Hand-over note, visit to a university manipulation group

They run grasping experiments on robot arms, in their own cells and in those of partner labs, and want a five-finger right hand. Each finger needs four driven joints, one sideways swing and three bends, all moving independently. They expect 50 hands a year and will look after them themselves.

What it must do
- Push with 10 N for a short time at any fingertip, finger straight, and hold 0.3 kg there for good.
- Close round a filled squeeze bottle, about 85 x 50 mm in section and 1 kg, and pinch small things between thumb and index finger.
- Close from straight in one second.
- Report every joint's angle, the torque at the bending joints and the contact force at the fingertips.
- Last 300,000 grasps, indoors and dry.

What it must fit
- Arm flange ISO 9409-1-50-4-M6. Nothing may sit on the forearm.
- One arm lead with an M12 L-coded five-pole connector: 12 V, 60 W rated, and a two-wire serial link. People trip over this lead, so allow for a 50 N pull.
- Palm no wider than 125 mm, thumb aside. No more than 280 mm from the arm's flange to the farthest fingertip.
- 1.8 kg at most, because the arm's payload is small.

Service
- Their students must be able to change a damaged finger at the bench with hand tools and no soldering.

Money and making
- The build cost should stay under 40,000 euros a hand, bought parts included.
- We build it in our own precision machine shop. Tooling for any one piece must stay under 3,000 euros, and two fitters do all the assembly.

## Design

**What a straight finger asks**

The hardest figure is 10 N on the tip of a straight finger. I make the finger 101 mm long from base joint to tip, in steps of 33, 33 and 35 mm. That covers the bottle's 50 mm depth and leaves 51 mm to hook across its far face. The pad touches 98 mm from the base joint and 65 mm from the middle one, so 10 N asks for 0.98 and 0.65 N m. The lasting 0.3 kg asks for 0.29 and 0.19 N m, plus a little for the finger's own weight.

**Where twenty motors go**

With the forearm barred, one way is to put all the motors in the palm and pull the outer joints by tendons. A link 18 mm deep gives a tendon at most 9 mm of lever, so the middle joint would need 0.65 / 0.009 = 72 N of pull, led through the swing and base joints and loading both. I put those drives in the links instead. Each link holds a 13.6 mm flat motor, a 10:25 tooth belt and a 120:1 strain wave gear of 16 mm centred on the joint at its nose. That gives 0.0043 x 300 x 0.55 = 0.71 N m at peak and 0.25 N m rated. The gear stands 0.72 N m, so there is little to spare.

These parts also set the link's length. The motor's far edge lies 14.95 + 6.8 = 21.75 mm from the joint. A wall, a 0.7 mm gap and the neighbouring joint's 9 mm nose bring the pitch to 33 mm.

Swing and base bend need more. The largest flat motor I can use measures 21.2 mm and gives 5.8 mN m at its current limit. With one motor for each movement and a ratio of 208, each gets 0.0058 x 208 x 0.5 = 0.60 N m, which falls short of 0.98. A bevel differential lets both motors work on either movement: 1.21 N m at peak and 0.67 rated. Coupling the motors straight to their 100:1 gears would save a belt each, but leaves only 0.58 N m for the pair, so a 12:25 tooth belt stays between them. At 6,000 rpm the joint then turns at 173°/s.

Two such motors side by side in four fingers would take 8 x 21.2 = 170 mm, and the palm may be 125. Stacking the second train below the first adds (20 + 21.2) x cos 22° = 38 mm to the hand's 247 mm, as the fingers lean back 22°, and that makes 285 against 280. So the two trains face opposite ways, one in front and one behind. A base unit is 24.7 mm wide, 64 mm long and 44 mm deep, and the fingers stand 26.5 mm apart.

**The differential**

Four hardened mitre gears of module 0.5 sit in the knuckle. Turning both inputs alike swings the finger, and turning them against each other bends it. In a swing, both meshes push the driven bevel the same way. If that bevel has to take a 10 N tip load alone, the push is 0.98 N m / 4.1 mm = 239 N, twice what a 5 x 8 mm ball bearing stands. A steel cross therefore passes round the shaft and ties the stubs of both cheeks together. For the same reason the rear bevel's sleeve runs in a steel bush and not in a ball bearing.

A toothed belt of 3 mm pitch climbs 27 mm from each gear to the swing axis. At peak it pulls 0.60 / 0.0067 = 90 N. There is no room for a tension wheel, so the steel posts that carry the swing axis slide 0.3 mm both ways. A 160 N pull on the knuckle puts 40 N in each of the four strands, and then four M2.5 screws lock the posts. Near full swing the belts pass out through the knuckle's sides. There the side is a 0.25 mm polyester film that gives way, and the thumb's right side is left open.

**Pieces and processes**

The cost aim and the two fitters settle the layout: one finger module, built 250 times a year, serves as every finger and as the thumb. Only the thumb's right knuckle cover differs, and has no film. One link cover fits both sides of a link, which makes 1,000 alike.

The structure is mostly milled from 7075 aluminium, with inside corners of 0.8 mm or more in the finger's covers and cheeks. Pulleys and bushes are turned. The palm's two shells are hollow and undercut round the thumb. At 50 a year an injection mould would break the tooling limit, so they are printed in PA12 powder. The only mould is a small one for the silicone fingertip pads.

Every bending joint's torque passes through a thin web in its drive cheek, which carries a ring of strain gauges. At the base the web is 0.8 mm thick and sees 1,210 / (2π x 2.85² x 0.8) = 30 MPa. Ring potentiometers read swing and base bend, magnetic sensors read the outer joints, and a six-axis sensor carries each fingertip.

I buy the 20 motors, 20 strain wave gears, 30 belts, 20 bevels and 55 flanged bearings. The links' motors and gears are made to order.

**Wires past moving joints**

Flat flexible circuits 0.1 mm thick run up each finger. At the swing joint they are tied to the front post and arch over its head to the knuckle. At each bend the harness winds round the idler cheek's stub like a clock spring. Under each base unit, five spring probes press on gold lands, so a finger has no cable to unplug from the palm.

The arm's lead meets its plug on a metal bracket on the wrist column, and the printed back shell stands clear of it.

**Building it and opening it again**

The fitters build each base unit round its two frames, tension and lock the slow belts, and plug in the circuits before the side plates close it. The links follow, joined by their cheeks. Four fingers go onto the palm frame, then the thumb on its own dowelled seat, then the shells. The wrist flange is bolted to the arm alone, because the hand would cover its screws. The closed hand drops into its boss and takes three radial M3.

To change a finger, the shells come off, then, for all but the little finger, the thumb with its seat and lead, and then four M2 screws.

**Check against the brief**

- Four independent joints a finger: met, though swing and base bend share their torque.
- 10 N at the tip: met in torque at the base, for a short time and square to the pad, with 0.98 of 1.21 N m. That assumes an efficiency of 0.5, and 0.41 would do. Not shown at the middle joint: 0.65 of 0.71 rests on a guessed efficiency of 0.55, to be measured. Below 0.51 it needs a stronger motor. Both needs lie above the rated torque, so it can't be held. The bevels' teeth, at an estimated 1,360 MPa, are to be tested.
- 0.3 kg for good: met in torque, with 0.29 of 0.67 and 0.19 of 0.25 N m. The heat of motors stalled in closed links is to be measured.
- Closing in one second: to be tested. The thumb is slowest, with (105 + 45) / 173 = 0.87 s before starting and stopping.
- Bottle of 1 kg: to be tested. I expect the palm shell to sag about 1 mm under a 55 N grasp.
- Pinch: to be tested. The thumb's pad turns to within 27° of facing the index finger's. It makes no flat pinch with the other three.
- Angles, torques and tip forces: met, with 20 angle sensors, 15 gauged cheeks and five 30 N tip sensors.
- 300,000 grasps: to be tested. The thumb's wider swing strains its harness more than twice as much as a finger's.
- Flange, connector and free forearm: met, with four M6 on 50 mm, a five-pole L-coded M12 and nothing round the forearm.
- 60 W: to be tested. Motor ratings add up to 45 W and the boards to about 5 W, which leaves 10 W for losses. At their current limits the motors draw up to 10 x 0.45 + 10 x 0.5 = 9.5 A, or 114 W, so the controller must cap the sum.
- 50 N on the lead: met for a pull along the plug, where the bracket sees 50 x 25 = 1,250 N mm, or 103 MPa across its screw holes, of about 500 at yield. A sideways pull is to be tested.
- Palm width: met, about 111 mm of 125.
- Length: met, 247 mm of 280.
- Mass: met. I budget 1.5 kg, and the pieces add up to nearer 1.6, of 1.8 allowed.
- Finger change with hand tools: met, though for all but the little finger the thumb comes off first.
- Dry indoor use: met, without seals.
- Tooling limit: not costed. Only the fingertip pad needs a mould, to be quoted before release.
- Build cost and the two fitters' hours: not costed. The common module, the shared link cover and the printed shells serve it, but part prices and a timed build must still be set against the 40,000 euros.

Some weak spots stay open. Only the controller keeps the joints in range and the fingers off each other, so the joints need hard stops. At peak torque the slow belt's slack strand goes loose, since half of 90 N exceeds its 40 N. The pull on the knuckle must rise from 160 to over 180 N, and tooth jump needs a test. The covers keep only 0.35 mm outside their nose screw holes and need a wider nose, and the circuits pass the covers' windows without grommets, so the edges there must be rounded. On the boards, the motor bridges have less than 47 µF beside them, and one thermal pad on the link board has no vias; both must be added.

design.py (build123d, millimetres) builds the pieces and their assembly, and ends with product, the parts list, where each made piece names the folder of its shop programs. Its other words: bodies: what moves as one, the first standing still; joins: how the copies of a body hold; joints: a tree, each at 0 in the pose drawn; couples: gears, screws, belts and cables; cables: drawn only; order: each copy with the way it comes from, and how far; show: about six seconds of the product at work; stands: false if it is held, hung or bolted down; mounted: what a wall, door or bench holds; bends: pressed aside as the other moves; part_of: the larger machine; yearly: how many are made in a year; spec: the ratings, loads, sizes and flows of such a product; drives: what moves each axis; tools: tool points with their payload. Part 1 of 3:

FILE: design.py
"""Five-finger robot hand: five like finger modules with four driven joints each, on one palm."""

from functools import cache
from math import acos, atan2, cos, dist, pi, radians, sin, sqrt, tan

from build123d import *


# Links. X runs back from a link's own joint, Y to the back of the finger, Z along the joint.
LINK_PITCH = 33
LINK_HALF = 10
NOSE_R = 9
NOSE_HALF = 7.5
CASE_HALF = 5.4
CHEEK_INSIDE = 7.8
LINK_REAR = 23.3
SHOULDER = 7
SHOULDER_ANGLE = 30
BULGE_END = 20
EDGE_CHAMFER = 0.9
SEAM = 0.15
LEAD_IN, END_CHAMFER = 0.3, 0.2
COVER_SCREWS = [(5.2, 7.2), (5.2, -7.2), (-7.75, 0)]
COVER_SCREW_SEAT = 0.9
HEAD_ROOM = 3.5
VENT_D, VENT_DEPTH = 1.2, 0.9
VENTS = [(13.6, 2.6), (22, 2.6)]
NOSE_T = NOSE_HALF - CASE_HALF
COVER_T = LINK_HALF - CASE_HALF
COVER_SHALLOW = 1.5
COVER_DEEP = 3.75
COVER_ROOM = (9.3, 19.2, 7.5)  # from, to and half height of the hollow in a cover
PILOT_H = 0.6
PILOT_WALL = 0.8
POT_GROOVE = (4.6, 6.2, 0.9)  # inner radius, outer radius, depth
NOSE_WINDOW = (4.2, 6.2, -3.9, -1.2)  # from, to, bottom and top of the flex circuit's opening under the cheek's disc
PLUG_ROOM = (4.6, 7, 2.2)  # from, to and top of the blind pocket beside it, for the harness's plug and its clamp
NOSE_FOAM, FOOT_FOAM, FOAM_SQUEEZE = (2, 3, 1.5), (2, 6, 2.5), 0.4  # they hold the plugs down and clamp the harness
REAR_NOTCH = (19.9, 4.2)  # start and half height of the opening under the cheek's foot
CUTTER_R = 0.8  # smallest inside corner
POCKET_R = 1.6  # inside corner of deep pockets

# Cheeks
CHEEK_R = 6.7
CHEEK_T = LINK_HALF - CHEEK_INSIDE
CHEEK_DISC = 0.4
FOOT = (9.2, LINK_PITCH - BULGE_END, 8.7)  # from, to and half height; its end stops on a shoulder, which clocks the cheek
FOOT_SCREW = (11.2, 6.2)
FOOT_R = 1.1
CHEEK_CHANNEL = (10.8, 1.3, 1.6)  # end, half width and depth of a flex circuit's way
COIL_ROOM = 5.9  # radius of the idler cheek's pocket
EXIT_GROOVE = (6.2, 1, 1.9)  # end, half width and depth of the groove in which the harness is bonded under its own turns
WEB_R, LINK_WEB, BASE_WEB = 5, 0.5, 0.8  # the drive cheeks' measuring webs, which all of a joint's torque shears
GAUGE = (6.2, 9.6, 0.1)
COLLAR_D = 5.7  # bears on a bearing's inner ring
HEX = 4
HEX_L = 2.4
FIT = 0.03  # play of a keyed or piloted fit
BOND = 0.02  # play of a reamed or turned fit that takes retaining compound
MAGNET, MAGNET_SEAT = (3, 3), 3.1

# Fingertip. Rows: distance from its joint, half width, height of back and belly, and their corner radii
TIP_BRACKET = (9.7, 15.4)
TIP_HALF = 8.7
TIP_BACK = (8, 7.3)  # height of the bracket's back at its two ends
TIP_BELLY = 8.3
TIP_CORNERS = (2.6, 4)  # the bracket's back and belly run into the housing's
TIP_FLOOR = 5.4
TIP_ROWS = [(15.7, 8.7, 7.2, 8.3, 2, 4), (28, 8.6, 4.1, 8, 2.2, 4.6), (30.3, 8.4, 3.4, 7.7, 2.3, 4.5), (32.4, 7.8, 2.4, 7, 2.4, 4),
            (34.1, 6.5, 0.9, 5.8, 2.1, 3), (35, 4.7, -1, 4.1, 1.3, 1.5)]
TIP_SCREWS = [(12.2, 2.7), (12.2, -2.7)]
TIP_SCREW_SEAT = 5.6
END_SCREW = 31.8
END_SCREW_SEAT = 0
TIP_BORE_D = 3.2
SIDE_HOLE = (29.5, -2.6, 1.4, 1.5)  # distance from the joint, height, diameter, depth
BRACKET_THREAD = 3.4
SENSOR = (12, 7.4, 8.5)  # width, height, length
SENSOR_DROP, SENSOR_PLAY = 0.5, 0.3  # the housing has this play beside the sensor's body and in front of it
TONGUE = (8.6, 3.6, 4.7)
STEM = (3.5, 2.6, 33.4)  # diameter, drop, end

# Flanged ball bearings: MF85 (120 N static), and MF106 (218 N) in the posts. Both rings slide on and are bonded
BEARING_BORE, BEARING_D, BEARING_W, FLANGE_D = 5, 8, 2, 9.2
POST_BORE, POST_BEARING_D, POST_BEARING_W, POST_FLANGE_D = 6, 10, 2.5, 11.2
FLANGE_T, RING_CHAMFER = 0.6, 0.15
JOURNAL_D, SEAT_D = BEARING_BORE - BOND, BEARING_D + BOND
POST_JOURNAL_D, POST_SEAT_D, POST_COLLAR_D = POST_BORE - BOND, POST_BEARING_D + BOND, 6.9
POST_STEP = 0.2  # under the flange; the far end of the bearing stands proud and centres the potentiometer

# Drive in a link; its motor and gear are made to order
LINK_GEAR = (16, 7)
GEAR_RIB, GEAR_FLAT, GEAR_WINDOW = 1.4, 7.5, 3.5  # radius of the ribs that key it, its flat toward the motor, half height of the gap there
LINK_BORE = 13
LINK_MOTOR = (13.6, 8.3)
LINK_CENTRES = 14.95
LINK_DECK, DECK_GAP = 1.7, 0.2  # the face that the belt runs over, and the pulleys' gap above it
LINK_MOTOR_WALL = 1
LINK_MOTOR_SCREWS = [(0, 5), (0, -5)]
LINK_BOARD = (8, 19.8, 8, 4.2)  # from, to, half height, radius of its tongue
LINK_BOARD_TAIL, LINK_BOARD_SCREW, LINK_BOARD_THREAD = 22.6, (10.4, -6.1), 2.7
LINK_SOCKETS = {"out": (5.8, 0), "in": (21.1, 1.8), "gauge": (21.1, -1.9), "motor": (12.1, 4.9)}
BOARD_T = 0.8
BOARD_RECESS = 0.9
LEAD_WAY, LEAD_WAY_D = (10, 5.9), 3
SENSOR_RECESS = (6.4, 1)
LINK_GEAR_RATIO, BASE_GEAR_RATIO = 120, 100
MOTOR_SHAFT, GEAR_SHAFT, GEAR_SHOULDER = 2, 3, 4
MOTOR_PILOT = 4
MOTOR_SLIDE = 0.2  # each motor slides so far both ways in its slots, to tension its belt
ROTOR_GAP = 0.3
PRESS = 0.02

# Belts: pitch, width, teeth of the driving and the driven pulley, height of the cords and of the back over a pulley's tips
LINK_BELT = (1.5, 1.5, 10, 25, 0.25, 0.55)
FAST_BELT = (2, 2, 12, 25, 0.25, 0.55)
SLOW_BELT = (3, 4.5, 14, 14, 0.38, 0.95)
SLOW_TIP_R = 0.3  # the slow pulleys' teeth are rounded; the finer ones are only tumbled
RIM_T, RIM_H = 0.35, 0.55  # a pulley's flange
BELT_PLAY = 0.1
PULLEY_GAP = 0.15

# Knuckle and differential
KNUCKLE_REAR = 24.7
YOKE_T, YOKE_LIP = 2.2, 0.4
YOKE_THREAD = 4.7
YOKE_SCREWS = [(6.2, 8.1), (0.6, 8.3)]  # height and distance from the middle
BEVEL_MODULE, BEVEL_TEETH, BEVEL_FACE = 0.5, 20, 2.5
BEVEL_HUB, BEVEL_BACK = 2.9, NOSE_HALF - BEARING_W  # from the apex to the hub, and to the back that bears on a bearing
BEVEL_FLOAT, BEVEL_RELIEF = 0.05, 0.15  # behind a bevel that turns on what backs it, and behind all teeth
NOSE_BUSH, NOSE_FLANGE = (2, 3.5, 2.1), (6, 0.8)  # bore, diameter and length of the shaft's front bearing; its flange backs the front bevel
REAMER_ROOM = 0.6  # a blind hole is drilled so much deeper than it is reamed
SPIDER_D, SPIDER_PLAY = 5.6, 0.1  # the differential's cross: its hub, and the play round the shaft
TRUNNION_D, TRUNNION_END, TRUNNION_PLAY = 2.5, 8.2, 0.05
HARD_COAT = 0.025  # hard anodising makes the base cheeks' stubs so much thicker, and their bores narrower
BEVEL_ROOM = (7.3, 5.6, 5.7)  # radius, front wall, half height at the bulkhead
BELT_ROOM = (10.2, 21.2)  # ends of the hollow round the belts
SWING_ROOM = -1.4  # below this the belts swing out through the knuckle's covers
SKIRT_T = 0.25  # each cover's side face is a film, bonded above that height and free to give way below it
THUMB_RELIEF = 1.8  # below this the thumb's right cover has no wall beside the belts
FLEX_GROOVE = 0.3
LOOP_ROOM = (8.3, 11.2, 8.4, 8.2)  # from, to, half width and height of the harness's room round the front post
BULKHEAD = (6.1, 7.5)
BULKHEAD_BUSH = (BEARING_W - 2 * BEVEL_FLOAT, 8.8, FLANGE_T - BEVEL_FLOAT)  # length of the plain bearing in it, and its flange's diameter and thickness
SLEEVE_D = BEARING_BORE - FIT  # the sleeve's journal runs in that bush
ROOF = 7.6
SHAFT_D, SHAFT_FLATS, SHAFT_NOSE, SHAFT_CHAMFER = 3, 2.4, CASE_HALF, 0.4
CROSS_PIN = (1, 10, 2.7)  # spring pin ISO 8752 through shaft and pulley, and its place on the pulley
POT = (10.1, 12.1, 0.5)  # each ring of a potentiometer
POT_GAP, POT_RECESS = 0.4, 0.2  # its sprung fingers take 0.15 more or less; a recess centres the wiper

# Base unit. X runs across, Y up to the swing axis, Z out from a frame's inner face
BASE_L, BASE_W, BASE_DEPTH = 64.1, 24.66, 46
BASE_MIDDLE = 15.65  # behind the bend axis
FRAME_GAP = 5.85  # from the middle to each frame
FRAME_T = 13
SIDE_T = 1.5
FRAME_HALF = BASE_W / 2 - SIDE_T
SIDE_HALF = FRAME_GAP + FRAME_T
POST_R, POST_HALF, POST_T = 6.1, 3.2, BEARING_W
POST_FOOT, POST_SOLE, POST_FOOT_HALF = 13.8, 19.3, 10.1  # drop of the top and the bottom of a post's foot, and its half width
POST_SLIDE, POST_RELIEF = 0.3, 0.15  # the posts slide so far both ways, to tension the slow belts; their gap to the gear's face
POST_SCREWS, EAR_T = [(side * 8, -16.2) for side in (-1, 1)], 5  # they clamp a post's foot to the frame's ears, from outside
GEAR_DROP, MOTOR_DROP = 27, 49.1
BASE_GEAR = (20, 11)
GEAR_STUB, GEAR_THREAD = 2.4, 3.6
SPINDLE = (3, 12)  # runs through both output pulleys, so that neither hangs on one bearing
FRAME_SPACERS, POST_SPACERS = [(side * 8, -38.7) for side in (-1, 1)], [(0, -8.9), (0, -17.3)]  # they hold the two frames in line, and the two posts
SPACER_D, SPACER_SPIGOT = 3.5, (2, 1.8)
BASE_MOTOR = (21.2, 10.4)
BASE_MOTOR_WALL = 2
MOTOR_LEAD_D = 3.6
GEAR_SCREWS = [(8.3, 0), (-8.3, 0), (0, -8.3)]
BASE_MOTOR_SCREWS = [(7.5 * cos(radians(a)), 7.5 * sin(radians(a))) for a in (90, 210, 330)]
SIDE_SCREWS = [(-38, 6.5), (-61.3, 6.5)]
SIDE_SHOULDER = (36, 11, 18)  # drop of the shoulder, half width and drop of the top
SEAT_SCREW = (8.3, 10.2)
SEAT_DOWEL = (4.3, 10)  # two in the front frame alone, so that a finger seats one way round
DOWEL, DOWEL_ROOM = (2.5, 6), 3.5
BOARD_SCREW = (8.3, 3)
BASE_BOARD = (22, 25)
BASE_SOCKETS = {"harness": (8.8, -2.6), "bend": (-8.8, 0.8), "swing": (-8.8, 3.8), "front": (4, -2.6), "rear": (-4, 2.6)}
PROBE_HEIGHT = 2.2  # working height of the probes, which press on flat gold lands under the base board
BOARD_POCKET = (23, 26, BOARD_T + PROBE_HEIGHT)
SEAT_GRIP = 3.5
PROBES = (3.2, 14, 2, 2.54)  # width, length, height, pitch
PROBE_FLANGE = (6, 17, 0.6)

# Hand. X runs toward the thumb, Y to the back of the hand, Z along the base units.
HAND_HEIGHT = 148.5
HAND_LEAN = 22
FINGER_PITCH = 26.5
KNUCKLES = {"little": (-1.5 * FINGER_PITCH, 5.5, -11.5), "ring": (-0.5 * FINGER_PITCH, 5.5, -2),
            "middle": (0.5 * FINGER_PITCH, -6, 1.5), "index": (1.5 * FINGER_PITCH, 5, -14)}
THUMB_AT, THUMB_TURN = (58, 3, -101), -23
POSE = {"little": (-9, 103, -24, 77), "ring": (-14, 94, -19, 73), "middle": (5, 67, 11, 74),
        "index": (5, 30, 54, 42), "thumb": (3, 72, 3, 18)}  # swing, base, middle and tip bend
SWING_RANGE, BASE_RANGE, LINK_RANGE = (-20, 20), (0, 105), (-30, 90)
THUMB_SWING = (-20, 45)  # the bent thumb rolls on until its pad faces the index finger's

# Palm frame, thumb seat and wrist
FRAME_BOTTOM = -83.5
FRAME_END, FRAME_FRONT, FRAME_BACK = 52.2, -1.5, 44
SEAT_HALF = 20
SHELF = (-5, 28, 64.5, 6)  # left, right, back, thickness
RIB = (23, 6, 46.5, -70)  # distance from the middle, width, face and screw height of the palm board's ribs
PALM_BOARD = (84, 28, 1.6, 4)  # width, height, thickness, screws above its lower edge
THUMB_SEAT_T = 7
THUMB_LUG = (9, 33, 4, 23)  # front, back, height, reach from the seat
THUMB_SCREWS, THUMB_DOWELS = [(-21, 13), (-21, 29)], [(-26.5, 12), (-26.5, 30)]
LEAD_GROOVE = (3.5, 5)  # half width and depth of the ring finger's way over the thumb seat
FRAME_GRIP, SHELL_THREAD, RIB_THREAD, THUMB_THREAD = 4, 4.5, 4.5, 7
WRIST_AT = (10, 15, 3.5)  # its screws reach so far past the spigot
COLUMN_D, COLUMN_BORE, COLUMN_CIRCLE = 30, 12, 21.5
COLUMN_SHIFT = 1  # the slanted threads start further back, to stay in the wall
WRIST_D, WRIST_T, WRIST_CHAMFER, SPIGOT_H = 63, 7, 0.5, 3
WRIST_SOCKET = (38, 37, 10, 6)  # diameter, flats and depth of the boss that the column drops into, and height of its three screws
COLUMN_THREAD = 7
ARM_CIRCLE, ARM_THREAD, ARM_PILOT, ARM_DOWEL = 50, 6, 31.5, 6  # ISO 9409-1-50-4-M6
ARM_HEADS = (11, 3.5)  # counterbores for the arm's four screws, ISO 7380 M6x10

# Palm skin: height, lean, left, right, front, back, and the radii of the front left, the front right and the back corners
PALM_ROWS = [(-145.2, 22, -17, 42, 36, 95, 6, 8, 26), (-131, 18, -18, 49, 16, 88, 13, 8, 28), (-114, 12, -26, 54, -8, 80, 25, 11, 28),
             (-99, 5, -44, 56, -13, 75, 18, 13, 31), (-85, 0, -55, 55, -17, 72, 14, 14, 34), (-70, 0, -55, 55, -17, 66, 14, 14, 29),
             (-56, 0, -54.5, 55, -17, 60, 14, 14, 26), (-42, 0, -54.5, 55, -17, 53, 14, 14, 19), (-30, 0, -53.5, 54, -16.3, 49, 16, 16, 18),
             (-20, 0, -44, 47, -15, 46, 15, 15, 15), (-12.5, 0, -29, 29, -9, 40, 10, 10, 10)]
SHELL_WALL = 1.8
SHELL_SPLIT, SHELL_SEAM, SHELL_GRIP = 15.5, 0.2, 1.4
SHELL_HEEL = [(42.5, 38.5, -85.5), (70, 24, -117)]  # right, back and top of the steps by which the palm shell runs on round the thumb's base
WRIST_SLOT = 29
SHELL_PLAY = 0.3
SHELL_REST = 0.1  # in a grasp the palm shell's upper edge gives so far, and then bears on the base frames, clear of their pulleys
SOCKET = (12.8, 14, 17, 1.1)  # half width, depth, front slope and wall of a knuckle's recess
SOCKET_BREAK = -2  # where its floor starts to slope
SOCKET_MOUTH, THUMB_FLARE = (-4, 1.2, 2.5), 10  # start, step and flare by which it opens for a link that is bent and swung
SOCKET_WIDER = {"little": (5, 0), "ring": (1, 0.2), "middle": (1, 1), "index": (0, 5), "thumb": (1.2, 1.2)}  # left and right: no thin wall is left between or beside them
POST_SLOT, THUMB_SLOT = (22.4, 27.4), (27, 27.4)  # round the posts, the ears and their screws; the shells pass the thumb's at a slant
SHELL_SCREWS = (1, 41.5, -80.8)  # front, back and height
SHELF_SCREW = 22
SHELL_HEAD_ROOM, SHELL_BOSS = 4.8, 7.5  # counterbores for the shells' pan heads, and the bosses round them
PALM_PAD = (78, 40, 1.5, 8)  # width, height, thickness and corner radius
PALM_PAD_AT = (0, -16.6, -56)
PAD_WALL, PAD_WALL_RIM = 2.4, 4  # the wall behind the pad, which takes the grasp, and how far it runs on round the pad
SIDE_WINDOW = [(-45, -28.7), (3.5, -33)]  # front and floor of the two steps under the little finger; the first leaves a wall over the fast belt
PALM_HOLE = (9.5, -38, 2)
HEEL, HEEL_H = (*PALM_ROWS[0][:2], -24.5, -8, 36.5, 63, 2.5, 6, 6), 28  # the square corner of the heel, as a row of the skin
HEEL_HOLES, HEEL_HOLE_D = [(36, -125.5), (43, -124)], 1.5
PLUG_AT, PLUG_D, PLUG_THREAD, PLUG_NOSE = (-25, 13.5, 40), 12, 9, 16.5  # from the middle of the flange
PLUG_BRACKET = (3, 9.5, 28.5, 15)  # thickness, radius round the plug, middle and height of its foot
PLUG_SCREW_PITCH = 8
PLUG_COLLAR = (18.4, 22, 3, 9)  # bore, diameter, from and to: the back shell stands clear of the plug
FLEX_T, PALM_LEAD_D, SUPPLY_LEAD_D = 0.1, 1.9, 1.5
FLEX_PLUG_H = 0.6  # a flex circuit's plug in its socket
PLUG_TOP = CASE_HALF - BOARD_RECESS + BOARD_T + FLEX_PLUG_H
LOOP_LANE, LOOP_R, LOOP_SHRINK = 9.2, 7.5, 0.04  # the harness's loop about the swing axis; its radius falls by so much with each degree of swing
TIE_DROP, TIE = 12.5, (1.2, 0.25)  # place, width and thickness of the tape that ties the loop's end to the post, below the covers' swing
COIL = (5.5, 3.3, 27, 540)  # outer and inner radius of the harness's clock spring, and the angles of its ends in a straight joint
SOCKETS = {"little": (-36, -70), "thumb": (-36, -62), "ring": (-26.5, -62), "middle": (31.5, -62), "index": (36, -70)}  # on the palm board
INLET, INLET_PEG = -12.6, (0.9, 3)  # the supply's socket, and height and diameter of its peg
LEAD_WAYS = {"little": [(-39.7, 28, -87)], "ring": [(-13.3, 29, -80), (-14.5, 42, -82)], "middle": [(18, 15, -86.5), (29.5, 33, -87)],
             "index": [(39.7, 27, -89)], "thumb": [(-19.5, 23, -101), (-27, 38, -91)]}  # under the palm frame

# Bottle: height, half width, half depth, corner radius
BOTTLE_ROWS = [(0, 38.5, 20, 17), (7, 42.5, 23.5, 20), (21, 43, 25, 21.5), (45, 38.5, 24, 21.5), (71, 37, 22, 20.5), (97, 43, 23, 21.5),
               (121, 37, 22.5, 20.5), (137, 30, 18, 16), (147, 14.5, 14.5, 14)]
BOTTLE_CAP = [(15, 156), (6.5, 174)]  # radius and top of cap and nozzle
BOTTLE_FLUTES = (12, 9, 7, 1.5)  # diameter, pitch, number on a side, depth
BOTTLE_PUNT = (60, 26, 2)
BOTTLE_AT, BOTTLE_TURN = (-27.4, -129.6, 100.25), (-66.7, 39.5, 24.5)

# Screws: pitch, clearance hole, head diameter and head height of cap screws
THREADS = {1.6: (0.35, 1.8, 3, 1.6), 2: (0.4, 2.4, 3.8, 2), 2.5: (0.45, 2.9, 4.5, 2.5), 3: (0.5, 3.4, 5.5, 3), 6: (1, 6.6, 10, 6)}
PAN_HEADS = {1.6: (3.2, 1.3), 2: (4, 1.6)}
SUNK_HEAD = 3
KEYS = {1.6: 1.5, 2: 1.5, 2.5: 2, 3: 2.5}

ON_FLOOR = (Align.CENTER, Align.CENTER, Align.MIN)
HANGING = (Align.CENTER, Align.CENTER, Align.MAX)
FLIP = Rot(180, 0, 0)
HAND = Pos(0, 0, HAND_HEIGHT) * Rot(-HAND_LEAN, 0, 0)
MODULES = {**{name: Pos(at) for name, at in KNUCKLES.items()}, "thumb": Pos(THUMB_AT) * Rot(0, 90, 0) * Rot(0, 0, THUMB_TURN)}
SEAT = Pos(0, BASE_MIDDLE, -BASE_L)
SEAT_SCREWS = [(x * SEAT_SCREW[0], y * (FRAME_GAP + SEAT_SCREW[1])) for x in (-1, 1) for y in (-1, 1)]
THUMB_SEAT = Pos(THUMB_AT[0] - BASE_L, 0, FRAME_BOTTOM) * Rot(0, 90, 0)
WRIST = HAND.inverse() * Pos(WRIST_AT)
COLUMN_FOOT = SPIGOT_H + WRIST_T
COLUMN_Y = (WRIST_AT[1] - FRAME_BOTTOM * sin(radians(HAND_LEAN))) / cos(radians(HAND_LEAN))
COLUMN_H = (HAND * Pos(0, COLUMN_Y, FRAME_BOTTOM)).position.Z - WRIST_AT[2] - COLUMN_FOOT
COLUMN_SCREWS = [(x * COLUMN_CIRCLE / 2, y * COLUMN_CIRCLE / 2) for x, y in ((1, 0), (0, 1), (-1, 0), (0, -1))]
WRIST_DOWEL = Pos(0, -COLUMN_CIRCLE / 2)
COLUMN_FLAT = PLUG_AT[1] - PLUG_BRACKET[0]
PLUG = WRIST * Pos(PLUG_AT) * Rot(-90, 0, 0)
PAD_LAND = Pos(PALM_PAD_AT) * Rot(90, 0, 0)


# Features that many pieces share

def facing(point, normal):
    """A place on a face, with Z pointing out of it."""
    return Plane(origin=point, z_dir=normal).location


def end_edges(part, which):
    """The edges round the lowest (0) or highest (-1) face."""
    return part.faces().sort_by(Axis.Z)[which].edges()


def disc(d, z0, z1, at=((0, 0),), mode=Mode.ADD):
    with Locations([(x, y, z0) for x, y in at]):
        Cylinder(d / 2, z1 - z0, align=ON_FLOOR, mode=mode)


def bore(d, z0, z1, at=((0, 0),)):
    disc(d, z0, z1, at, Mode.SUBTRACT)


def pad(sketch, z0, z1, mode=Mode.ADD):
    extrude(Pos(0, 0, z0) * sketch, amount=z1 - z0, dir=(0, 0, 1), mode=mode)


def pocket(sketch, z0, z1):
    pad(sketch, z0, z1, Mode.SUBTRACT)


def drilled(d, depth, places):
    with Locations(places):
        Cylinder(d / 2, depth, align=HANGING, mode=Mode.SUBTRACT)


def tapped(d, depth, places):
    """A blind thread, with the tap drill two pitches deeper."""
    pitch = THREADS[d][0]
    drilled(d, depth, places)
    drilled(d - pitch, depth + 2 * pitch, places)


def reamed(d, depth, places):
    drilled(d, depth, places)
    drilled(round(d - 0.15, 1), depth + REAMER_ROOM, places)


def lead_in(d, places, size=LEAD_IN):
    with Locations(places):
        Cone(d / 2, d / 2 + size, size, align=HANGING, mode=Mode.SUBTRACT)


def countersunk(depth, places):
    clear = THREADS[1.6][1]
    drilled(clear, depth, places)
    lead_in(clear, places, (SUNK_HEAD - clear) / 2)


def bearing_seat(sunk, places, d=SEAT_D, recess_d=FLANGE_D + 0.5):
    """The seat of a flanged bearing, under a recess for its flange."""
    drilled(recess_d, sunk, places)
    drilled(d, sunk + BEARING_W, places)
    lead_in(d, [at * Pos(0, 0, -sunk) for at in places])


def dowel_seats(places):
    """Half of a dowel is pressed into each."""
    drilled(DOWEL[0] - PRESS, DOWEL[1] / 2, places)


def dowel_holes(places):
    drilled(DOWEL[0] + FIT, DOWEL_ROOM, places)


def slotted(d, z0, z1, at, angle=0, slide=MOTOR_SLIDE):
    """Holes in which a motor or a post slides."""
    with BuildSketch(mode=Mode.PRIVATE) as s:
        with Locations(at):
            SlotCenterToCenter(2 * slide, d, angle)
    pocket(s.sketch, z0, z1)


def head_room(d):
    return THREADS[d][2] + 0.5


def counterbored(d, grip, above, places):
    """A cap screw's hole; the places lie where its head bears."""
    drilled(THREADS[d][1], grip, places)
    drilled(head_room(d), above, [p * FLIP for p in places])


def outline(rects=(), circles=(), corner=0, hollow=0):
    """Rectangles (x0, x1, y0, y1) and circles (x, y, r) as one sketch, its outer and inner corners rounded."""
    with BuildSketch() as s:
        for x0, x1, y0, y1 in rects:
            with Locations(((x0 + x1) / 2, (y0 + y1) / 2)):
                Rectangle(x1 - x0, y1 - y0)
        for x, y, r in circles:
            with Locations((x, y)):
                Circle(r)
    return rounded(s.sketch, corner, hollow)


def rounded(sketch, corner=0, hollow=0):
    """The sketch with a radius on each outer corner and another in each inner corner."""
    face = sketch.face()
    for radius, outer in ((corner, True), (hollow, False)):
        picked = []
        for v in face.vertices() if radius else []:
            at = Vector(v)
            ways = [e % t * (1 - 2 * t) for e in face.edges() for t in (0, 1) if (e @ t - at).length < 1e-5]
            between = ways[0] + ways[1]
            if between.length > 0.05 and face.is_inside(at + between.normalized() * 0.02) == outer:
                picked.append(v)
        if picked:
            face = face.fillet_2d(radius, picked)
    return Sketch([face])


def polygon(points, corner=0, hollow=0):
    with BuildSketch() as s:
        with BuildLine():
            Polyline(points, close=True)
        make_face()
    return rounded(s.sketch, corner, hollow)


def annulus(inner, outer):
    with BuildSketch() as s:
        Circle(outer)
        Circle(inner, mode=Mode.SUBTRACT)
    return s.sketch


def hexagon(across):
    with BuildSketch() as s:
        RegularPolygon(across / 2, 6, major_radius=False)
    return s.sketch


def wrap(wheels):
    """What a band round the wheels (x, y, r) encloses, anticlockwise."""
    normals = [atan2(b[1] - a[1], b[0] - a[0]) - acos((a[2] - b[2]) / dist(a[:2], b[:2])) for a, b in zip(wheels, wheels[1:] + wheels[:1])]
    on = lambda wheel, angle: (wheel[0] + wheel[2] * cos(angle), wheel[1] + wheel[2] * sin(angle))
    with BuildSketch() as s:
        with BuildLine():
            for k, wheel in enumerate(wheels):
                sweep_angle = (normals[k] - normals[k - 1]) % (2 * pi)
                ThreePointArc(*(on(wheel, normals[k - 1] + sweep_angle * t) for t in (0, 0.5, 1)))
                Line(on(wheel, normals[k]), on(wheels[(k + 1) % len(wheels)], normals[k]))
        make_face()
    return s.sketch


def link_outline(rear):
    return outline([(0, rear, -NOSE_R, NOSE_R)], [(0, 0, NOSE_R)])


def tip_radius(belt, teeth):
    return belt[0] * teeth / (2 * pi) - belt[4]


def groove(belt, teeth):
    """Diameter of a pulley's round grooves, and the radius of the circle that they lie on."""
    return 0.6 * belt[0], tip_radius(belt, teeth) - 0.08 * belt[0]


def pulley_width(belt):
    return belt[1] + 2 * (RIM_T + BELT_PLAY)


def toothed(belt, teeth, width=None):
    """A timing pulley's rim, standing on its one flange."""
    r, (d, circle) = tip_radius(belt, teeth), groove(belt, teeth)
    disc(2 * (r + RIM_H), 0, RIM_T)
    with BuildSketch() as s:
        Circle(r)
        with PolarLocations(circle, teeth):
            Circle(d / 2, mode=Mode.SUBTRACT)
    pad(rounded(s.sketch, SLOW_TIP_R) if belt == SLOW_BELT else s.sketch, RIM_T, width or pulley_width(belt))


# Links

def case_blank(rear):
    """The middle slice of a link or knuckle, with a seam toward each cover."""
    with BuildPart() as p:
        pad(link_outline(rear), -CASE_HALF, CASE_HALF)
        chamfer([e for f in p.faces().filter_by(Axis.Z) for e in f.edges()], SEAM)
    return p.part


def vents():
    return [facing((x, NOSE_R, z), (0, 1, 0)) for x, z in VENTS]


def case_holes(screws, vent_depth):
    tapped(1.6, 4, [facing((x, y, side * CASE_HALF), (0, 0, side)) for x, y in screws for side in (-1, 1)])
    drilled(VENT_D, vent_depth, vents())


def link_board_outline(play=0):
    """Its corner over the lead's way is cut back, and the motor's tail comes up there."""
    x0, x1, half, r = LINK_BOARD
    rects = [(x0 - play, x1 + play, -half - play, 0), (x0 - play if play else LINK_BOARD_SCREW[0], x1 + play, 0, half + play)]
    return outline(rects + [(0, LINK_BOARD_TAIL + play, -r - play, r + play)], [(0, 0, r + play)], 1 + play, 1 - play)


def link_gear_outline(play=0):
    """The gear is keyed by the ribs round the three cover screws"""
    with BuildSketch() as s:
        Circle(LINK_GEAR[0] / 2 - play)
        with Locations(COVER_SCREWS):
            Circle(GEAR_RIB + play, mode=Mode.SUBTRACT)
    return rounded(s.sketch, CUTTER_R)


def foot_screws(x):
    return [(x, side * FOOT_SCREW[1]) for side in (-1, 1)]


def make_link_case():
    (x0, x1, half, _), (x, y) = LINK_BOARD, LINK_BOARD_SCREW
    motor, ceiling, shelf, ledge = (LINK_CENTRES, 0), LINK_DECK - LINK_MOTOR_WALL, CASE_HALF - BOARD_RECESS, 0.5
    with BuildPart() as p:
        add(case_blank(LINK_REAR))
        # Seat of the gear, bore for its pulley and the right cover's pilot, pocket and slots of the motor
        pocket(link_gear_outline(), -CASE_HALF, LINK_DECK)
        bore(LINK_BORE, -CASE_HALF, CASE_HALF)
        slotted(LINK_MOTOR[0] + 2 * ROTOR_GAP, -CASE_HALF, ceiling, [motor])
        pocket(outline([(0, LINK_CENTRES, -GEAR_WINDOW, GEAR_WINDOW)]), -CASE_HALF, ceiling)
        slotted(MOTOR_PILOT + FIT, ceiling, CASE_HALF, [motor])
        slotted(THREADS[1.6][1], ceiling, CASE_HALF, about(motor, LINK_MOTOR_SCREWS))
        bore(LEAD_WAY_D, -CASE_HALF, CASE_HALF, [LEAD_WAY])
        # Room for the belt, recess of the board and the boss that it is screwed to
        room = outline([(x0 + ledge - 0.1, x1 - ledge, ledge - half, half - ledge), (0, x1 - ledge, -5.7, 5.7)], corner=1.3, hollow=0.3)
        pocket(rounded(room - outline([(x - 2 * GEAR_RIB, x + GEAR_RIB, -NOSE_R, y + GEAR_RIB)], corner=GEAR_RIB), CUTTER_R), LINK_DECK, CASE_HALF)
        pocket(wrap([(0, 0, LINK_BORE / 2 - 0.05), (*motor, 3.2)]), LINK_DECK, CASE_HALF)
        pocket(link_board_outline(0.1), shelf, CASE_HALF)
        tapped(1.6, LINK_BOARD_THREAD, [Pos(x, y, shelf)])
        case_holes(COVER_SCREWS + foot_screws(LINK_PITCH - FOOT_SCREW[0]), VENT_DEPTH)
    return p.part


def make_knuckle_case():
    r, front, half = BEVEL_ROOM
    with BuildPart() as p:
        add(case_blank(KNUCKLE_REAR))
        # Room for the four bevels, bulkhead with its bearing seat, roof over the pulleys
        with BuildSketch(mode=Mode.PRIVATE) as room:
            add(outline([(0, BULKHEAD[0], -half, half)], [(0, 0, r)]))
            add(outline([(-front, BULKHEAD[0], -NOSE_R, NOSE_R)]), mode=Mode.INTERSECT)
        pocket(rounded(room.sketch, 1.3), -CASE_HALF, CASE_HALF)
        pocket(outline([(BULKHEAD[1], 2 * KNUCKLE_REAR, -2 * NOSE_R, ROOF)], corner=1.3), -CASE_HALF, CASE_HALF)
        pocket(outline([(BULKHEAD[1], LOOP_ROOM[1], 0, LOOP_ROOM[3])], corner=1.3), -CASE_HALF, CASE_HALF)
        drilled(SEAT_D, BEARING_W, [facing((BULKHEAD[1], 0, 0), (1, 0, 0))])
        # The nose bush's seat, in line with it
        nose = [facing((-BEVEL_BACK - BEVEL_FLOAT, 0, 0), (1, 0, 0))]
        drilled(NOSE_FLANGE[0] + 0.1, NOSE_FLANGE[1], nose)
        reamed(NOSE_BUSH[1], NOSE_BUSH[2], nose)
        case_holes(COVER_SCREWS, NOSE_R - ROOF)
    return p.part


def shoulder_top(thickness):
    return SHOULDER + (thickness - NOSE_T) * tan(radians(SHOULDER_ANGLE))


def cover_blank(rear, bulge_end, pilot_d, pilot_span, skirt=0):
    """A side cover on its inner face: thin at the nose, with a sloping shoulder up to the link's full width."""
    top = COVER_T - skirt
    with BuildPart() as p:
        pad(outline([(SHOULDER, bulge_end, -NOSE_R, NOSE_R)]), NOSE_T, top)
        chamfer(p.edges().filter_by(Axis.X).group_by(Axis.Z)[-1], EDGE_CHAMFER - skirt)
        if not skirt:
            chamfer(end_edges(p, -1).sort_by(Axis.X)[-1], 2 * SEAM)
        extrude(Plane.XZ * polygon([(SHOULDER, NOSE_T), (shoulder_top(top), top), (SHOULDER, top)]), amount=NOSE_R, both=True, mode=Mode.SUBTRACT)
        pad(link_outline(rear), 0, NOSE_T)
        for x, y in COVER_SCREWS:
            out = (x, 2 * y) if y else (2 * x, 0)
            pocket(wrap([(x, y, HEAD_ROOM / 2), (*out, HEAD_ROOM / 2)]), COVER_SCREW_SEAT, NOSE_T)
        bore(THREADS[1.6][1], 0, NOSE_T, COVER_SCREWS)
        # Pilot, bearing seat and the flex circuit's window
        with BuildSketch() as pilot:
            Circle((pilot_d - FIT) / 2)
            Circle(pilot_d / 2 - PILOT_WALL, mode=Mode.SUBTRACT)
            add(outline([(*pilot_span, -NOSE_R, NOSE_R)]), mode=Mode.INTERSECT)
        extrude(amount=-PILOT_H)
        bearing_seat(NOSE_T - BEARING_W + FLANGE_T, [FLIP])
        pocket(outline([NOSE_WINDOW], corner=CUTTER_R), 0, NOSE_T)
    return p.part


def flex_way(rear, top, depth):
    """A blind pocket in a cover's inner face, which opens into the window"""
    pocket(outline([(PLUG_ROOM[0], rear, NOSE_WINDOW[2] + 0.3, top)], corner=CUTTER_R), 0, depth)


def clamp_depth(under):
    """Of the pocket for the foam that presses on something at this height."""
    return under - CASE_HALF + NOSE_FOAM[2] - FOAM_SQUEEZE


def make_link_cover():
    (x0, x1, half), (notch, notch_half), thin = COVER_ROOM, REAR_NOTCH, CHEEK_INSIDE - CASE_HALF
    with BuildPart() as p:
        add(cover_blank(LINK_REAR, BULGE_END, LINK_BORE, (-NOSE_R, 3)))
        pad(outline([(BULGE_END, LINK_REAR, -NOSE_R, NOSE_R)]), NOSE_T, thin)
        bore(THREADS[1.6][1], 0, COVER_T, foot_screws(LINK_PITCH - FOOT_SCREW[0]))
        # Room for the rotor on one side, and for the board's parts, screw and sockets on the other
        bore(LINK_MOTOR[0] + 4 * MOTOR_SLIDE, 0, thin + 0.1, [(LINK_CENTRES, 0)])
        pocket(outline([(x0, x1, -half, half)], corner=CUTTER_R), 0, COVER_DEEP)
        bore(PAN_HEADS[1.6][0] + 0.6, 0, COVER_SHALLOW, [LINK_BOARD_SCREW])
        pocket(outline([(notch, 2 * LINK_REAR, -notch_half, notch_half)], corner=CUTTER_R), 0, thin + 0.1)
        flex_way(*PLUG_ROOM[1:], clamp_depth(PLUG_TOP))
    return p.part


def knuckle_cover_blank():
    (x0, x1), top, (lane, lane_end, lane_half, _) = BELT_ROOM, COVER_ROOM[2], LOOP_ROOM
    below, behind = -2 * NOSE_R, 2 * KNUCKLE_REAR
    with BuildPart() as p:
        add(cover_blank(KNUCKLE_REAR, KNUCKLE_REAR, 2 * BEVEL_ROOM[0], (-3.4, 1), SKIRT_T))
        # Hollows in which the posts, the harness's loop and the belts swing
        pocket(outline([(BULKHEAD[1], behind, below, 4.4)], corner=CUTTER_R), 0, COVER_SHALLOW)
        pocket(outline([(lane, lane_end + POCKET_R, below, top)], corner=CUTTER_R), 0, lane_half - CASE_HALF)
        pocket(outline([(x0, x1, below, top)], corner=POCKET_R), 0, COVER_DEEP)
        pocket(outline([(x0, behind, below, SWING_ROOM)], corner=CUTTER_R), 0, COVER_T)
        tapped(1.6, YOKE_THREAD, [facing((KNUCKLE_REAR, y, z - CASE_HALF), (1, 0, 0)) for y, z in YOKE_SCREWS])
    return p.part


def make_right_knuckle_cover():
    with BuildPart() as p:
        add(knuckle_cover_blank())
        flex_way(BELT_ROOM[0], PLUG_ROOM[2], clamp_depth(CASE_HALF + FLEX_T))
    return p.part


def make_thumb_knuckle_cover():
    """Open beside posts and belts, and without a skirt, for the thumb's wider swing"""
    below, behind = -2 * NOSE_R, 2 * KNUCKLE_REAR
    with BuildPart() as p:
        add(make_right_knuckle_cover())
        pocket(outline([(BULKHEAD[1], behind, below, SWING_ROOM), (*BELT_ROOM, below, THUMB_RELIEF)], corner=CUTTER_R, hollow=0.5), 0, COVER_T)
    return p.part


def make_left_knuckle_cover():
    inner, outer, depth = POT_GROOVE
    with BuildPart() as p:
        add(knuckle_cover_blank())
        flex_way(BELT_ROOM[0], 0, FLEX_GROOVE)
        mirror(about=Plane.XZ, mode=Mode.REPLACE)
        pocket(annulus(inner, outer), NOSE_T - depth, NOSE_T)  # for the potentiometer's track
    return p.part


def make_knuckle_skirt():
    half = NOSE_R - EDGE_CHAMFER + SKIRT_T
    with BuildPart() as p:
        pad(outline([(shoulder_top(COVER_T), KNUCKLE_REAR - 2 * SEAM, -half, half)], corner=0.5), 0, SKIRT_T)
    return p.part


def make_foam(size):
    """Drawn free, and so into what it presses on"""
    with BuildPart() as p:
        Box(*size, align=ON_FLOOR)
    return p.part


def make_nose_foam():
    return make_foam(NOSE_FOAM)


def make_foot_foam():
    return make_foam(FOOT_FOAM)


def yoke_screws():
    return [(side * z, y, YOKE_T) for y, z in YOKE_SCREWS for side in (-1, 1)]


def make_yoke_plate():
    with BuildPart() as p:
        pad(outline([(-LINK_HALF, LINK_HALF, -NOSE_R, NOSE_R + YOKE_LIP)], corner=0.5), 0, YOKE_T)
        bore(POT[1] + FIT, 0, POT_RECESS)
        bearing_seat(FLANGE_T + 0.1, [Pos(0, 0, YOKE_T)])
        countersunk(YOKE_T, yoke_screws())
    return p.part


def cheek_blank(room_r, room_depth, coat):
    """A cheek on its inner face, with the stub that runs in the link's bearing."""
    start, end, half = FOOT
    x, wide, deep = CHEEK_CHANNEL
    with BuildPart() as p:
        pad(outline([(-end, 0, -CHEEK_R, CHEEK_R), (-end, -start, -half, half)], [(0, 0, CHEEK_R)], FOOT_R, CUTTER_R), 0, CHEEK_T)
        disc(2 * (CHEEK_R - SEAM), CHEEK_T, CHEEK_T + CHEEK_DISC)
        countersunk(CHEEK_T, [(*at, CHEEK_T) for at in foot_screws(-FOOT_SCREW[0])])
        # Ring-shaped room round the stub, and the channel from it
        bore(2 * room_r, 0, room_depth)
        pocket(outline([(-x, 0, -wide, wide)], corner=CUTTER_R), 0, deep)
        disc(COLLAR_D, NOSE_HALF - CHEEK_INSIDE, room_depth)
        disc(BEARING_BORE - FIT - coat, NOSE_HALF - BEARING_W - CHEEK_INSIDE, 0)
    return p.part


def gauge_floor(web):
    return CHEEK_T + CHEEK_DISC - web


def trunnion_bore(mouth):
    """The cross runs greased in the stubs of both base cheeks"""
    reamed(TRUNNION_D, TRUNNION_END + END_CHAMFER - mouth, [Pos(0, 0, mouth - CHEEK_INSIDE) * FLIP])


def make_drive_cheek(web=LINK_WEB, coat=0):
    with BuildPart() as p:
        add(cheek_blank(WEB_R, gauge_floor(web), coat))
        pocket(annulus(COLLAR_D / 2, (POT[1] + FIT) / 2), 0, POT_RECESS)
        pad(hexagon(HEX - FIT - coat), CASE_HALF - HEX_L - CHEEK_INSIDE, 0)
        chamfer(end_edges(p, 0), LEAD_IN)
    return p.part


def make_base_drive_cheek():
    with BuildPart() as p:
        add(make_drive_cheek(BASE_WEB, HARD_COAT))
        trunnion_bore(CASE_HALF - HEX_L)
    return p.part


def idler_blank(coat=0):
    end, half, depth = EXIT_GROOVE
    with BuildPart() as p:
        add(cheek_blank(COIL_ROOM, CHEEK_CHANNEL[2], coat))
        chamfer(end_edges(p, 0), LEAD_IN)
        pocket(outline([(-end, -COLLAR_D / 2 - 0.1, -half, half)], corner=CUTTER_R), 0, depth)
    return p.part


def make_idler_cheek():
    end = NOSE_HALF - BEARING_W - CHEEK_INSIDE
    with BuildPart() as p:
        add(idler_blank())
        bore(MAGNET_SEAT, end, end + MAGNET[1])  # for the angle sensor's magnet
    return p.part


def make_base_idler_cheek():
    with BuildPart() as p:
        add(idler_blank(HARD_COAT))
        trunnion_bore(NOSE_HALF - BEARING_W)
    return p.part


def make_link_pinion():
    with BuildPart() as p:
        toothed(LINK_BELT, LINK_BELT[2])
        bore(MOTOR_SHAFT + FIT, 0, pulley_width(LINK_BELT))
    return p.part


def make_link_pulley():
    width = pulley_width(LINK_BELT)
    with BuildPart() as p:
        toothed(LINK_BELT, LINK_BELT[3])
        bore(GEAR_SHAFT + FIT, 0, width)
        bore(SENSOR_RECESS[0], width - SENSOR_RECESS[1], width)  # clears the angle sensor
    return p.part


def make_link_board():
    with BuildPart() as p:
        pad(link_board_outline(), 0, BOARD_T)
        bore(THREADS[1.6][1], 0, BOARD_T, [LINK_BOARD_SCREW])
    return p.part


# Fingertip, in the frame of its joint: it points along -X

def across_tip(u):
    """The plane across the tip at u from its joint: x along the joint, y to the back, Z toward the end."""
    return Plane(origin=(-u, 0, 0), x_dir=(0, 0, 1), z_dir=(-1, 0, 0))


def tip_section(u, half, back, belly, back_r, belly_r):
    with BuildSketch(across_tip(u)) as s:
        add(outline([(-half, half, -belly, back)]))
        fillet(s.vertices().group_by(Axis.Y)[0], belly_r)
        fillet(s.vertices().group_by(Axis.Y)[-1], back_r)
    return s.sketch


def tip_body(keep):
    """The fingertip, split between housing and pad."""
    loft([tip_section(*row) for row in TIP_ROWS[:2]])
    loft([tip_section(*row) for row in TIP_ROWS[1:]])
    split(bisect_by=Plane.XZ.offset(TIP_FLOOR), keep=keep)


def sensor_section(u, size, drop=0, play=0):
    w, h = size[0] / 2 + play, size[1] / 2 + play
    return across_tip(u) * outline([(-w, w, -h - drop, h - drop)], corner=POCKET_R + play)


def tip_screws(height):
    return [facing((-u, height, z), (0, 1, 0)) for u, z in TIP_SCREWS]


def bracket_screws():
    return [facing((x, y, side * CHEEK_INSIDE), (0, 0, side)) for x, y in foot_screws(-FOOT_SCREW[0]) for side in (-1, 1)]


def tip_side_holes():
    return [facing((-SIDE_HOLE[0], SIDE_HOLE[1], side * TIP_HALF), (0, 0, side)) for side in (-1, 1)]


def make_tip_bracket():
    (start, end), shoulder = TIP_BRACKET, FOOT[1]
    with BuildPart() as p:
        extrude(tip_section(shoulder, TIP_HALF, TIP_BACK[0], TIP_BELLY, *TIP_CORNERS), amount=end - shoulder)
        pocket(polygon([(-shoulder, TIP_BACK[0]), (-end, TIP_BACK[0]), (-end, TIP_BACK[1])]), -TIP_HALF, TIP_HALF)
        pad(outline([(-shoulder, -start, -TIP_BELLY, TIP_BACK[0])]), -CHEEK_INSIDE, CHEEK_INSIDE)
        tapped(1.6, BRACKET_THREAD, bracket_screws())
        # The sensor's tongue lies in an opening right through, so that the two sockets in its end are reached from behind
        extrude(sensor_section(end, TONGUE, play=0.05), amount=start - end, mode=Mode.SUBTRACT)
        drilled(THREADS[1.6][1], TIP_SCREW_SEAT, tip_screws(TIP_SCREW_SEAT))
        drilled(TIP_BORE_D, NOSE_R - TIP_SCREW_SEAT, tip_screws(NOSE_R))
    return p.part


def make_tip_housing():
    start, (stem_d, drop, stem_end) = TIP_BRACKET[1], STEM
    with BuildPart() as p:
        tip_body(Keep.BOTTOM)
        # Clear of the sensor's body on all sides, and seated on its stem alone
        extrude(sensor_section(start, SENSOR, SENSOR_DROP, SENSOR_PLAY), amount=SENSOR[2] + SENSOR_PLAY, mode=Mode.SUBTRACT)
        drilled(stem_d + 0.1, stem_end + 0.2 - start, [facing((-start, -drop, 0), (1, 0, 0))])
        drilled(THREADS[1.6][1], END_SCREW_SEAT + drop, [facing((-END_SCREW, END_SCREW_SEAT, 0), (0, 1, 0))])
        drilled(TIP_BORE_D, NOSE_R - END_SCREW_SEAT, [facing((-END_SCREW, NOSE_R, 0), (0, 1, 0))])
        drilled(*SIDE_HOLE[2:], tip_side_holes())
    return p.part


def make_tip_pad():
    with BuildPart() as p:
        tip_body(Keep.TOP)
    return p.part


# Base unit

def about(centre, points):
    return [(centre[0] + x, centre[1] + y) for x, y in points]

def base_frame_threads():
    """Size, depth and places of the threads for the side plates, the seat and the board."""
    return [(1.6, 4.1, [facing((side * FRAME_HALF, y, z), (side, 0, 0)) for y, z in SIDE_SCREWS for side in (-1, 1)]),
            (2, 5.2, [facing((side * SEAT_SCREW[0], -BASE_L, SEAT_SCREW[1]), (0, -1, 0)) for side in (-1, 1)]),
            (1.6, 3.8, [facing((BOARD_SCREW[0], -BASE_L, BOARD_SCREW[1]), (0, -1, 0))])]


def base_frame_dowels():
    return [facing((side * SEAT_DOWEL[0], -BASE_L, SEAT_DOWEL[1]), (0, -1, 0)) for side in (-1, 1)]


def make_base_frame():
    gear, motor = (0, -GEAR_DROP), (0, -MOTOR_DROP)
    motor_r, guide = BASE_MOTOR[0] / 2 + ROTOR_GAP, POST_FOOT_HALF + FIT
    with BuildPart() as p:
        block, barrel = [(-FRAME_HALF, FRAME_HALF, -BASE_L, -GEAR_DROP)], [(*gear, FRAME_HALF)]
        pad(outline([(-FRAME_HALF, FRAME_HALF, -BASE_L, -POST_FOOT)], corner=0.5), 0, EAR_T)
        pad(outline(block, barrel, 0.5), 0, FRAME_T)
        bore(BASE_GEAR[0], BEARING_W, FRAME_T, [gear])
        lead_in(BASE_GEAR[0], [(*gear, FRAME_T)])
        bearing_seat(FLANGE_T, [Pos(*gear) * FLIP])
        pocket(outline([(-guide, guide, -POST_SOLE - POST_SLIDE, 0)], corner=CUTTER_R), 0, POST_T)  # the post's slideway
        slotted(THREADS[2.5][1], 0, EAR_T, POST_SCREWS, 90, POST_SLIDE)
        bore(2 * (motor_r + MOTOR_SLIDE), 0, FRAME_T - BASE_MOTOR_WALL, [motor])
        pocket(outline([(-BASE_W, BASE_W, -MOTOR_DROP - 4.5, -MOTOR_DROP + 4.5)]), 0, FRAME_T - BASE_MOTOR_WALL)
        slotted(MOTOR_PILOT + FIT, 0, FRAME_T, [motor], 90)
        slotted(THREADS[1.6][1], 0, FRAME_T, about(motor, BASE_MOTOR_SCREWS), 90)
        countersunk(BEARING_W, [Pos(at) * FLIP for at in about(gear, GEAR_SCREWS)])
        bore(MOTOR_LEAD_D, 0, FRAME_T - BASE_MOTOR_WALL, [(0, -MOTOR_DROP - motor_r)])  # way of the motor's lead
        bore(SPACER_SPIGOT[0], 0, SPACER_SPIGOT[1] + 0.5, FRAME_SPACERS)
        dowel_seats(base_frame_dowels())
        for thread in base_frame_threads():
            tapped(*thread)
    return p.part


def make_post():
    """Two posts carry the swing axis, and slide as one."""
    with BuildPart() as p:
        foot, neck = (-POST_FOOT_HALF, POST_FOOT_HALF, -POST_SOLE, -POST_FOOT), (-POST_HALF, POST_HALF, -POST_SOLE, 0)
        pad(outline([foot, neck], [(0, 0, POST_R)], CUTTER_R, POCKET_R), 0, POST_T)
        bearing_seat(POST_STEP, [FLIP], POST_SEAT_D, 2 * POST_R + 1)
        bore(BASE_GEAR[0] + 1, POST_T - POST_RELIEF, POST_T, [(0, -GEAR_DROP)])
        bore(SPACER_SPIGOT[0], 0, POST_T, POST_SPACERS)
        bore(2.5, 0, POST_T, POST_SCREWS)
    return p.part


def side_screws():
    return [(side * (FRAME_GAP + z), y, SIDE_T) for y, z in SIDE_SCREWS for side in (-1, 1)]


def side_outline(play=0):
    shoulder, top_half, top = SIDE_SHOULDER
    right = [(SIDE_HALF + play, 0.2 - BASE_L), (SIDE_HALF + play, -shoulder), (top_half + play, -top)]
    return polygon(right + [(-x, y) for x, y in right[::-1]], 2)


def make_side_plate():
    with BuildPart() as p:
        pad(side_outline(), 0, SIDE_T)
        countersunk(SIDE_T, side_screws())
    return p.part


def make_motor_pulley():
    with BuildPart() as p:
        toothed(FAST_BELT, FAST_BELT[2])
        bore(MOTOR_SHAFT + FIT, 0, pulley_width(FAST_BELT))
    return p.part


def make_gear_pulley():
    with BuildPart() as p:
        toothed(FAST_BELT, FAST_BELT[3])
        bore(GEAR_SHAFT + FIT, 0, pulley_width(FAST_BELT))
    return p.part


SLOW_W = pulley_width(SLOW_BELT)
SLOW_SEAT = FRAME_GAP - PULLEY_GAP  # from a slow pulley's free end to its bearing


def make_output_pulley():
    seat = SLOW_W - SLOW_SEAT
    with BuildPart() as p:
        toothed(SLOW_BELT, SLOW_BELT[2])
        disc(COLLAR_D, seat, 0)
        disc(JOURNAL_D, seat - BEARING_W, 0)
        pad(hexagon(HEX - FIT), seat - BEARING_W - HEX_L, 0)
        chamfer(end_edges(p, 0), LEAD_IN)
        bore(SPINDLE[0], SLOW_W - SPINDLE[1] / 2, SLOW_W)
    return p.part


def make_output_spindle():
    """Of bronze: bonded in the front pulley, and greased in the rear one."""
    return make_pin(SPINDLE[0] - FIT, SPINDLE[1], LEAD_IN)


def make_frame_spacer():
    d, length = SPACER_SPIGOT
    with BuildPart() as p:
        disc(d - BOND, -length, 2 * FRAME_GAP + length)
        chamfer(p.edges().filter_by(GeomType.CIRCLE), LEAD_IN)
        disc(SPACER_D, 0, 2 * FRAME_GAP)
    return p.part


POST_COLLAR = SLOW_SEAT + POST_STEP - FLANGE_T
TOP_TEETH = POST_COLLAR - 0.3
TOP_HUB = [(POST_COLLAR_D, POST_COLLAR), (POST_JOURNAL_D, BASE_MIDDLE - PULLEY_GAP - BULKHEAD[1])]  # diameter and end of each step
SLEEVE_JOURNAL = BASE_MIDDLE - PULLEY_GAP - BEVEL_BACK
SHAFT_JOURNAL = KNUCKLE_REAR + YOKE_T - 0.1 - BASE_MIDDLE - PULLEY_GAP
SHAFT_L = SHAFT_NOSE + KNUCKLE_REAR + YOKE_T - 0.1
NOSE_JOURNAL = BEVEL_BACK + NOSE_BUSH[2] - SHAFT_NOSE
SHAFT_PIN = SHAFT_L - SHAFT_JOURNAL + CROSS_PIN[2]


def top_pulley(end, journal=JOURNAL_D):
    """A pulley on the swing axis, with journals for the post's bearing and for the knuckle's."""
    toothed(SLOW_BELT, SLOW_BELT[3], TOP_TEETH)
    for d, z in TOP_HUB + [(journal, end)]:
        disc(d, 0, z)


def make_sleeve_pulley():
    """Of bronze: its greased bore is the bevel shaft's bearing, and its journal runs in the bulkhead bush."""
    with BuildPart() as p:
        top_pulley(SLEEVE_JOURNAL, SLEEVE_D)
        pad(hexagon(HEX - FIT), 0, SLEEVE_JOURNAL + HEX_L)
        chamfer(end_edges(p, -1), END_CHAMFER)
        bore(SHAFT_D + FIT, 0, SLEEVE_JOURNAL + HEX_L)
    return p.part


def cross_hole(z, r):
    """Both mouths of the cross pin's hole."""
    return [facing((side * r, 0, z), (side, 0, 0)) for side in (-1, 1)]


def make_shaft_pulley():
    r = tip_radius(SLOW_BELT, SLOW_BELT[3])
    with BuildPart() as p:
        top_pulley(SHAFT_JOURNAL)
        chamfer(end_edges(p, -1), LEAD_IN)
        bore(SHAFT_D + BOND, 0, SHAFT_JOURNAL)
        drilled(CROSS_PIN[0], r, cross_hole(CROSS_PIN[2], r))
    return p.part


def flatted(d, across):
    with BuildSketch() as s:
        Circle(d / 2)
        Rectangle(across, across, mode=Mode.INTERSECT)
    return s.sketch


def make_bevel_shaft():
    with BuildPart() as p:
        disc(SHAFT_D, 0, SHAFT_L)
        chamfer(p.edges().filter_by(GeomType.CIRCLE), SHAFT_CHAMFER)
        with PolarLocations((SHAFT_FLATS + SHAFT_D) / 2, 4):
            Box(SHAFT_D, SHAFT_D, SHAFT_NOSE - BEVEL_HUB, align=ON_FLOOR, mode=Mode.SUBTRACT)
        disc(NOSE_BUSH[0] - FIT, -NOSE_JOURNAL, 0)
        chamfer(end_edges(p, 0), END_CHAMFER)
        drilled(CROSS_PIN[0], SHAFT_D, cross_hole(SHAFT_PIN, SHAFT_D / 2)[:1])
    return p.part


def make_nose_bush():
    """Of bronze, bonded in the knuckle's nose: with it the front bevel lies between two bearings."""
    inside, outside, length = NOSE_BUSH
    with BuildPart() as p:
        disc(NOSE_FLANGE[0], 0, NOSE_FLANGE[1])
        disc(outside - BOND, 0, length)
        chamfer(end_edges(p, -1), END_CHAMFER)
        bore(inside, 0, length)
    return p.part


def make_bulkhead_bush():
    """Of steel, bonded in the knuckle's bulkhead and greased: the bronze sleeve runs in it, and its flange backs the rear bevel."""
    length, flange_d, flange_t = BULKHEAD_BUSH
    with BuildPart() as p:
        disc(flange_d, 0, flange_t)
        disc(BEARING_D, 0, length)
        chamfer(end_edges(p, -1), END_CHAMFER)
        bore(BEARING_BORE, 0, length)
        lead_in(BEARING_BORE, [(0, 0, length)], END_CHAMFER)
    return p.part


def make_differential_cross():
    """It carries the free bevel and ties both cheeks' stubs together, against the side forces of the swing; the bevel shaft passes through its hub."""
    with BuildPart() as p:
        disc(TRUNNION_D - TRUNNION_PLAY, -TRUNNION_END, TRUNNION_END)
        chamfer(p.edges().filter_by(GeomType.CIRCLE), END_CHAMFER)
        disc(SPIDER_D, -SPIDER_D / 2, SPIDER_D / 2)
        drilled(SHAFT_D + SPIDER_PLAY, SPIDER_D, cross_hole(0, SPIDER_D / 2)[:1])
    return p.part


def base_board_screws():
    return [(side * BOARD_SCREW[0], -side * (FRAME_GAP + BOARD_SCREW[1])) for side in (-1, 1)]


def centred(size, corner):
    return outline([(-size[0] / 2, size[0] / 2, -size[1] / 2, size[1] / 2)], corner=corner)


def make_base_board():
    with BuildPart() as p:
        pad(centred(BASE_BOARD, 2), 0, BOARD_T)
        bore(THREADS[1.6][1], 0, BOARD_T, base_board_screws())
    return p.part


# Palm

def finger_seat(at, below, sunk):
    """Pocket for the base board, stepped slot of the spring probes, two dowel holes and four screw holes"""
    extrude(at * centred(BOARD_POCKET, 2.1), amount=-BOARD_POCKET[2], mode=Mode.SUBTRACT)
    extrude(at * centred((PROBES[0] + 0.1, PROBES[1] + 0.1), 1.3), amount=-below, mode=Mode.SUBTRACT)
    extrude(at * centred((PROBE_FLANGE[0] + 0.2, PROBE_FLANGE[1] + 0.2), 2.1), amount=-BOARD_POCKET[2] - PROBE_FLANGE[2], mode=Mode.SUBTRACT)
    dowel_holes([at * Pos(side * SEAT_DOWEL[0], -FRAME_GAP - SEAT_DOWEL[1]) for side in (-1, 1)])
    counterbored(2, SEAT_GRIP, sunk, [at * Pos(x, y, -SEAT_GRIP) * FLIP for x, y in SEAT_SCREWS])


def shell_screws(lift=0):
    """Three screws for each shell: one in each end of the palm frame, and one in its front or in its shelf."""
    front, back, z = SHELL_SCREWS
    x, y, _ = KNUCKLES["middle"]
    places = [facing((side * FRAME_END, at, z), (side, 0, 0)) for at in (front, back) for side in (-1, 1)]
    places += [facing((x, y + BASE_MIDDLE - SEAT_HALF, z), (0, -1, 0)), facing((SHELF_SCREW, SHELF[2], z), (0, 1, 0))]
    return [at * Pos(0, 0, lift) for at in places]


def palm_board_screws(lift=0):
    return [facing((side * RIB[0], RIB[2] + lift, RIB[3]), (0, 1, 0)) for side in (-1, 1)]
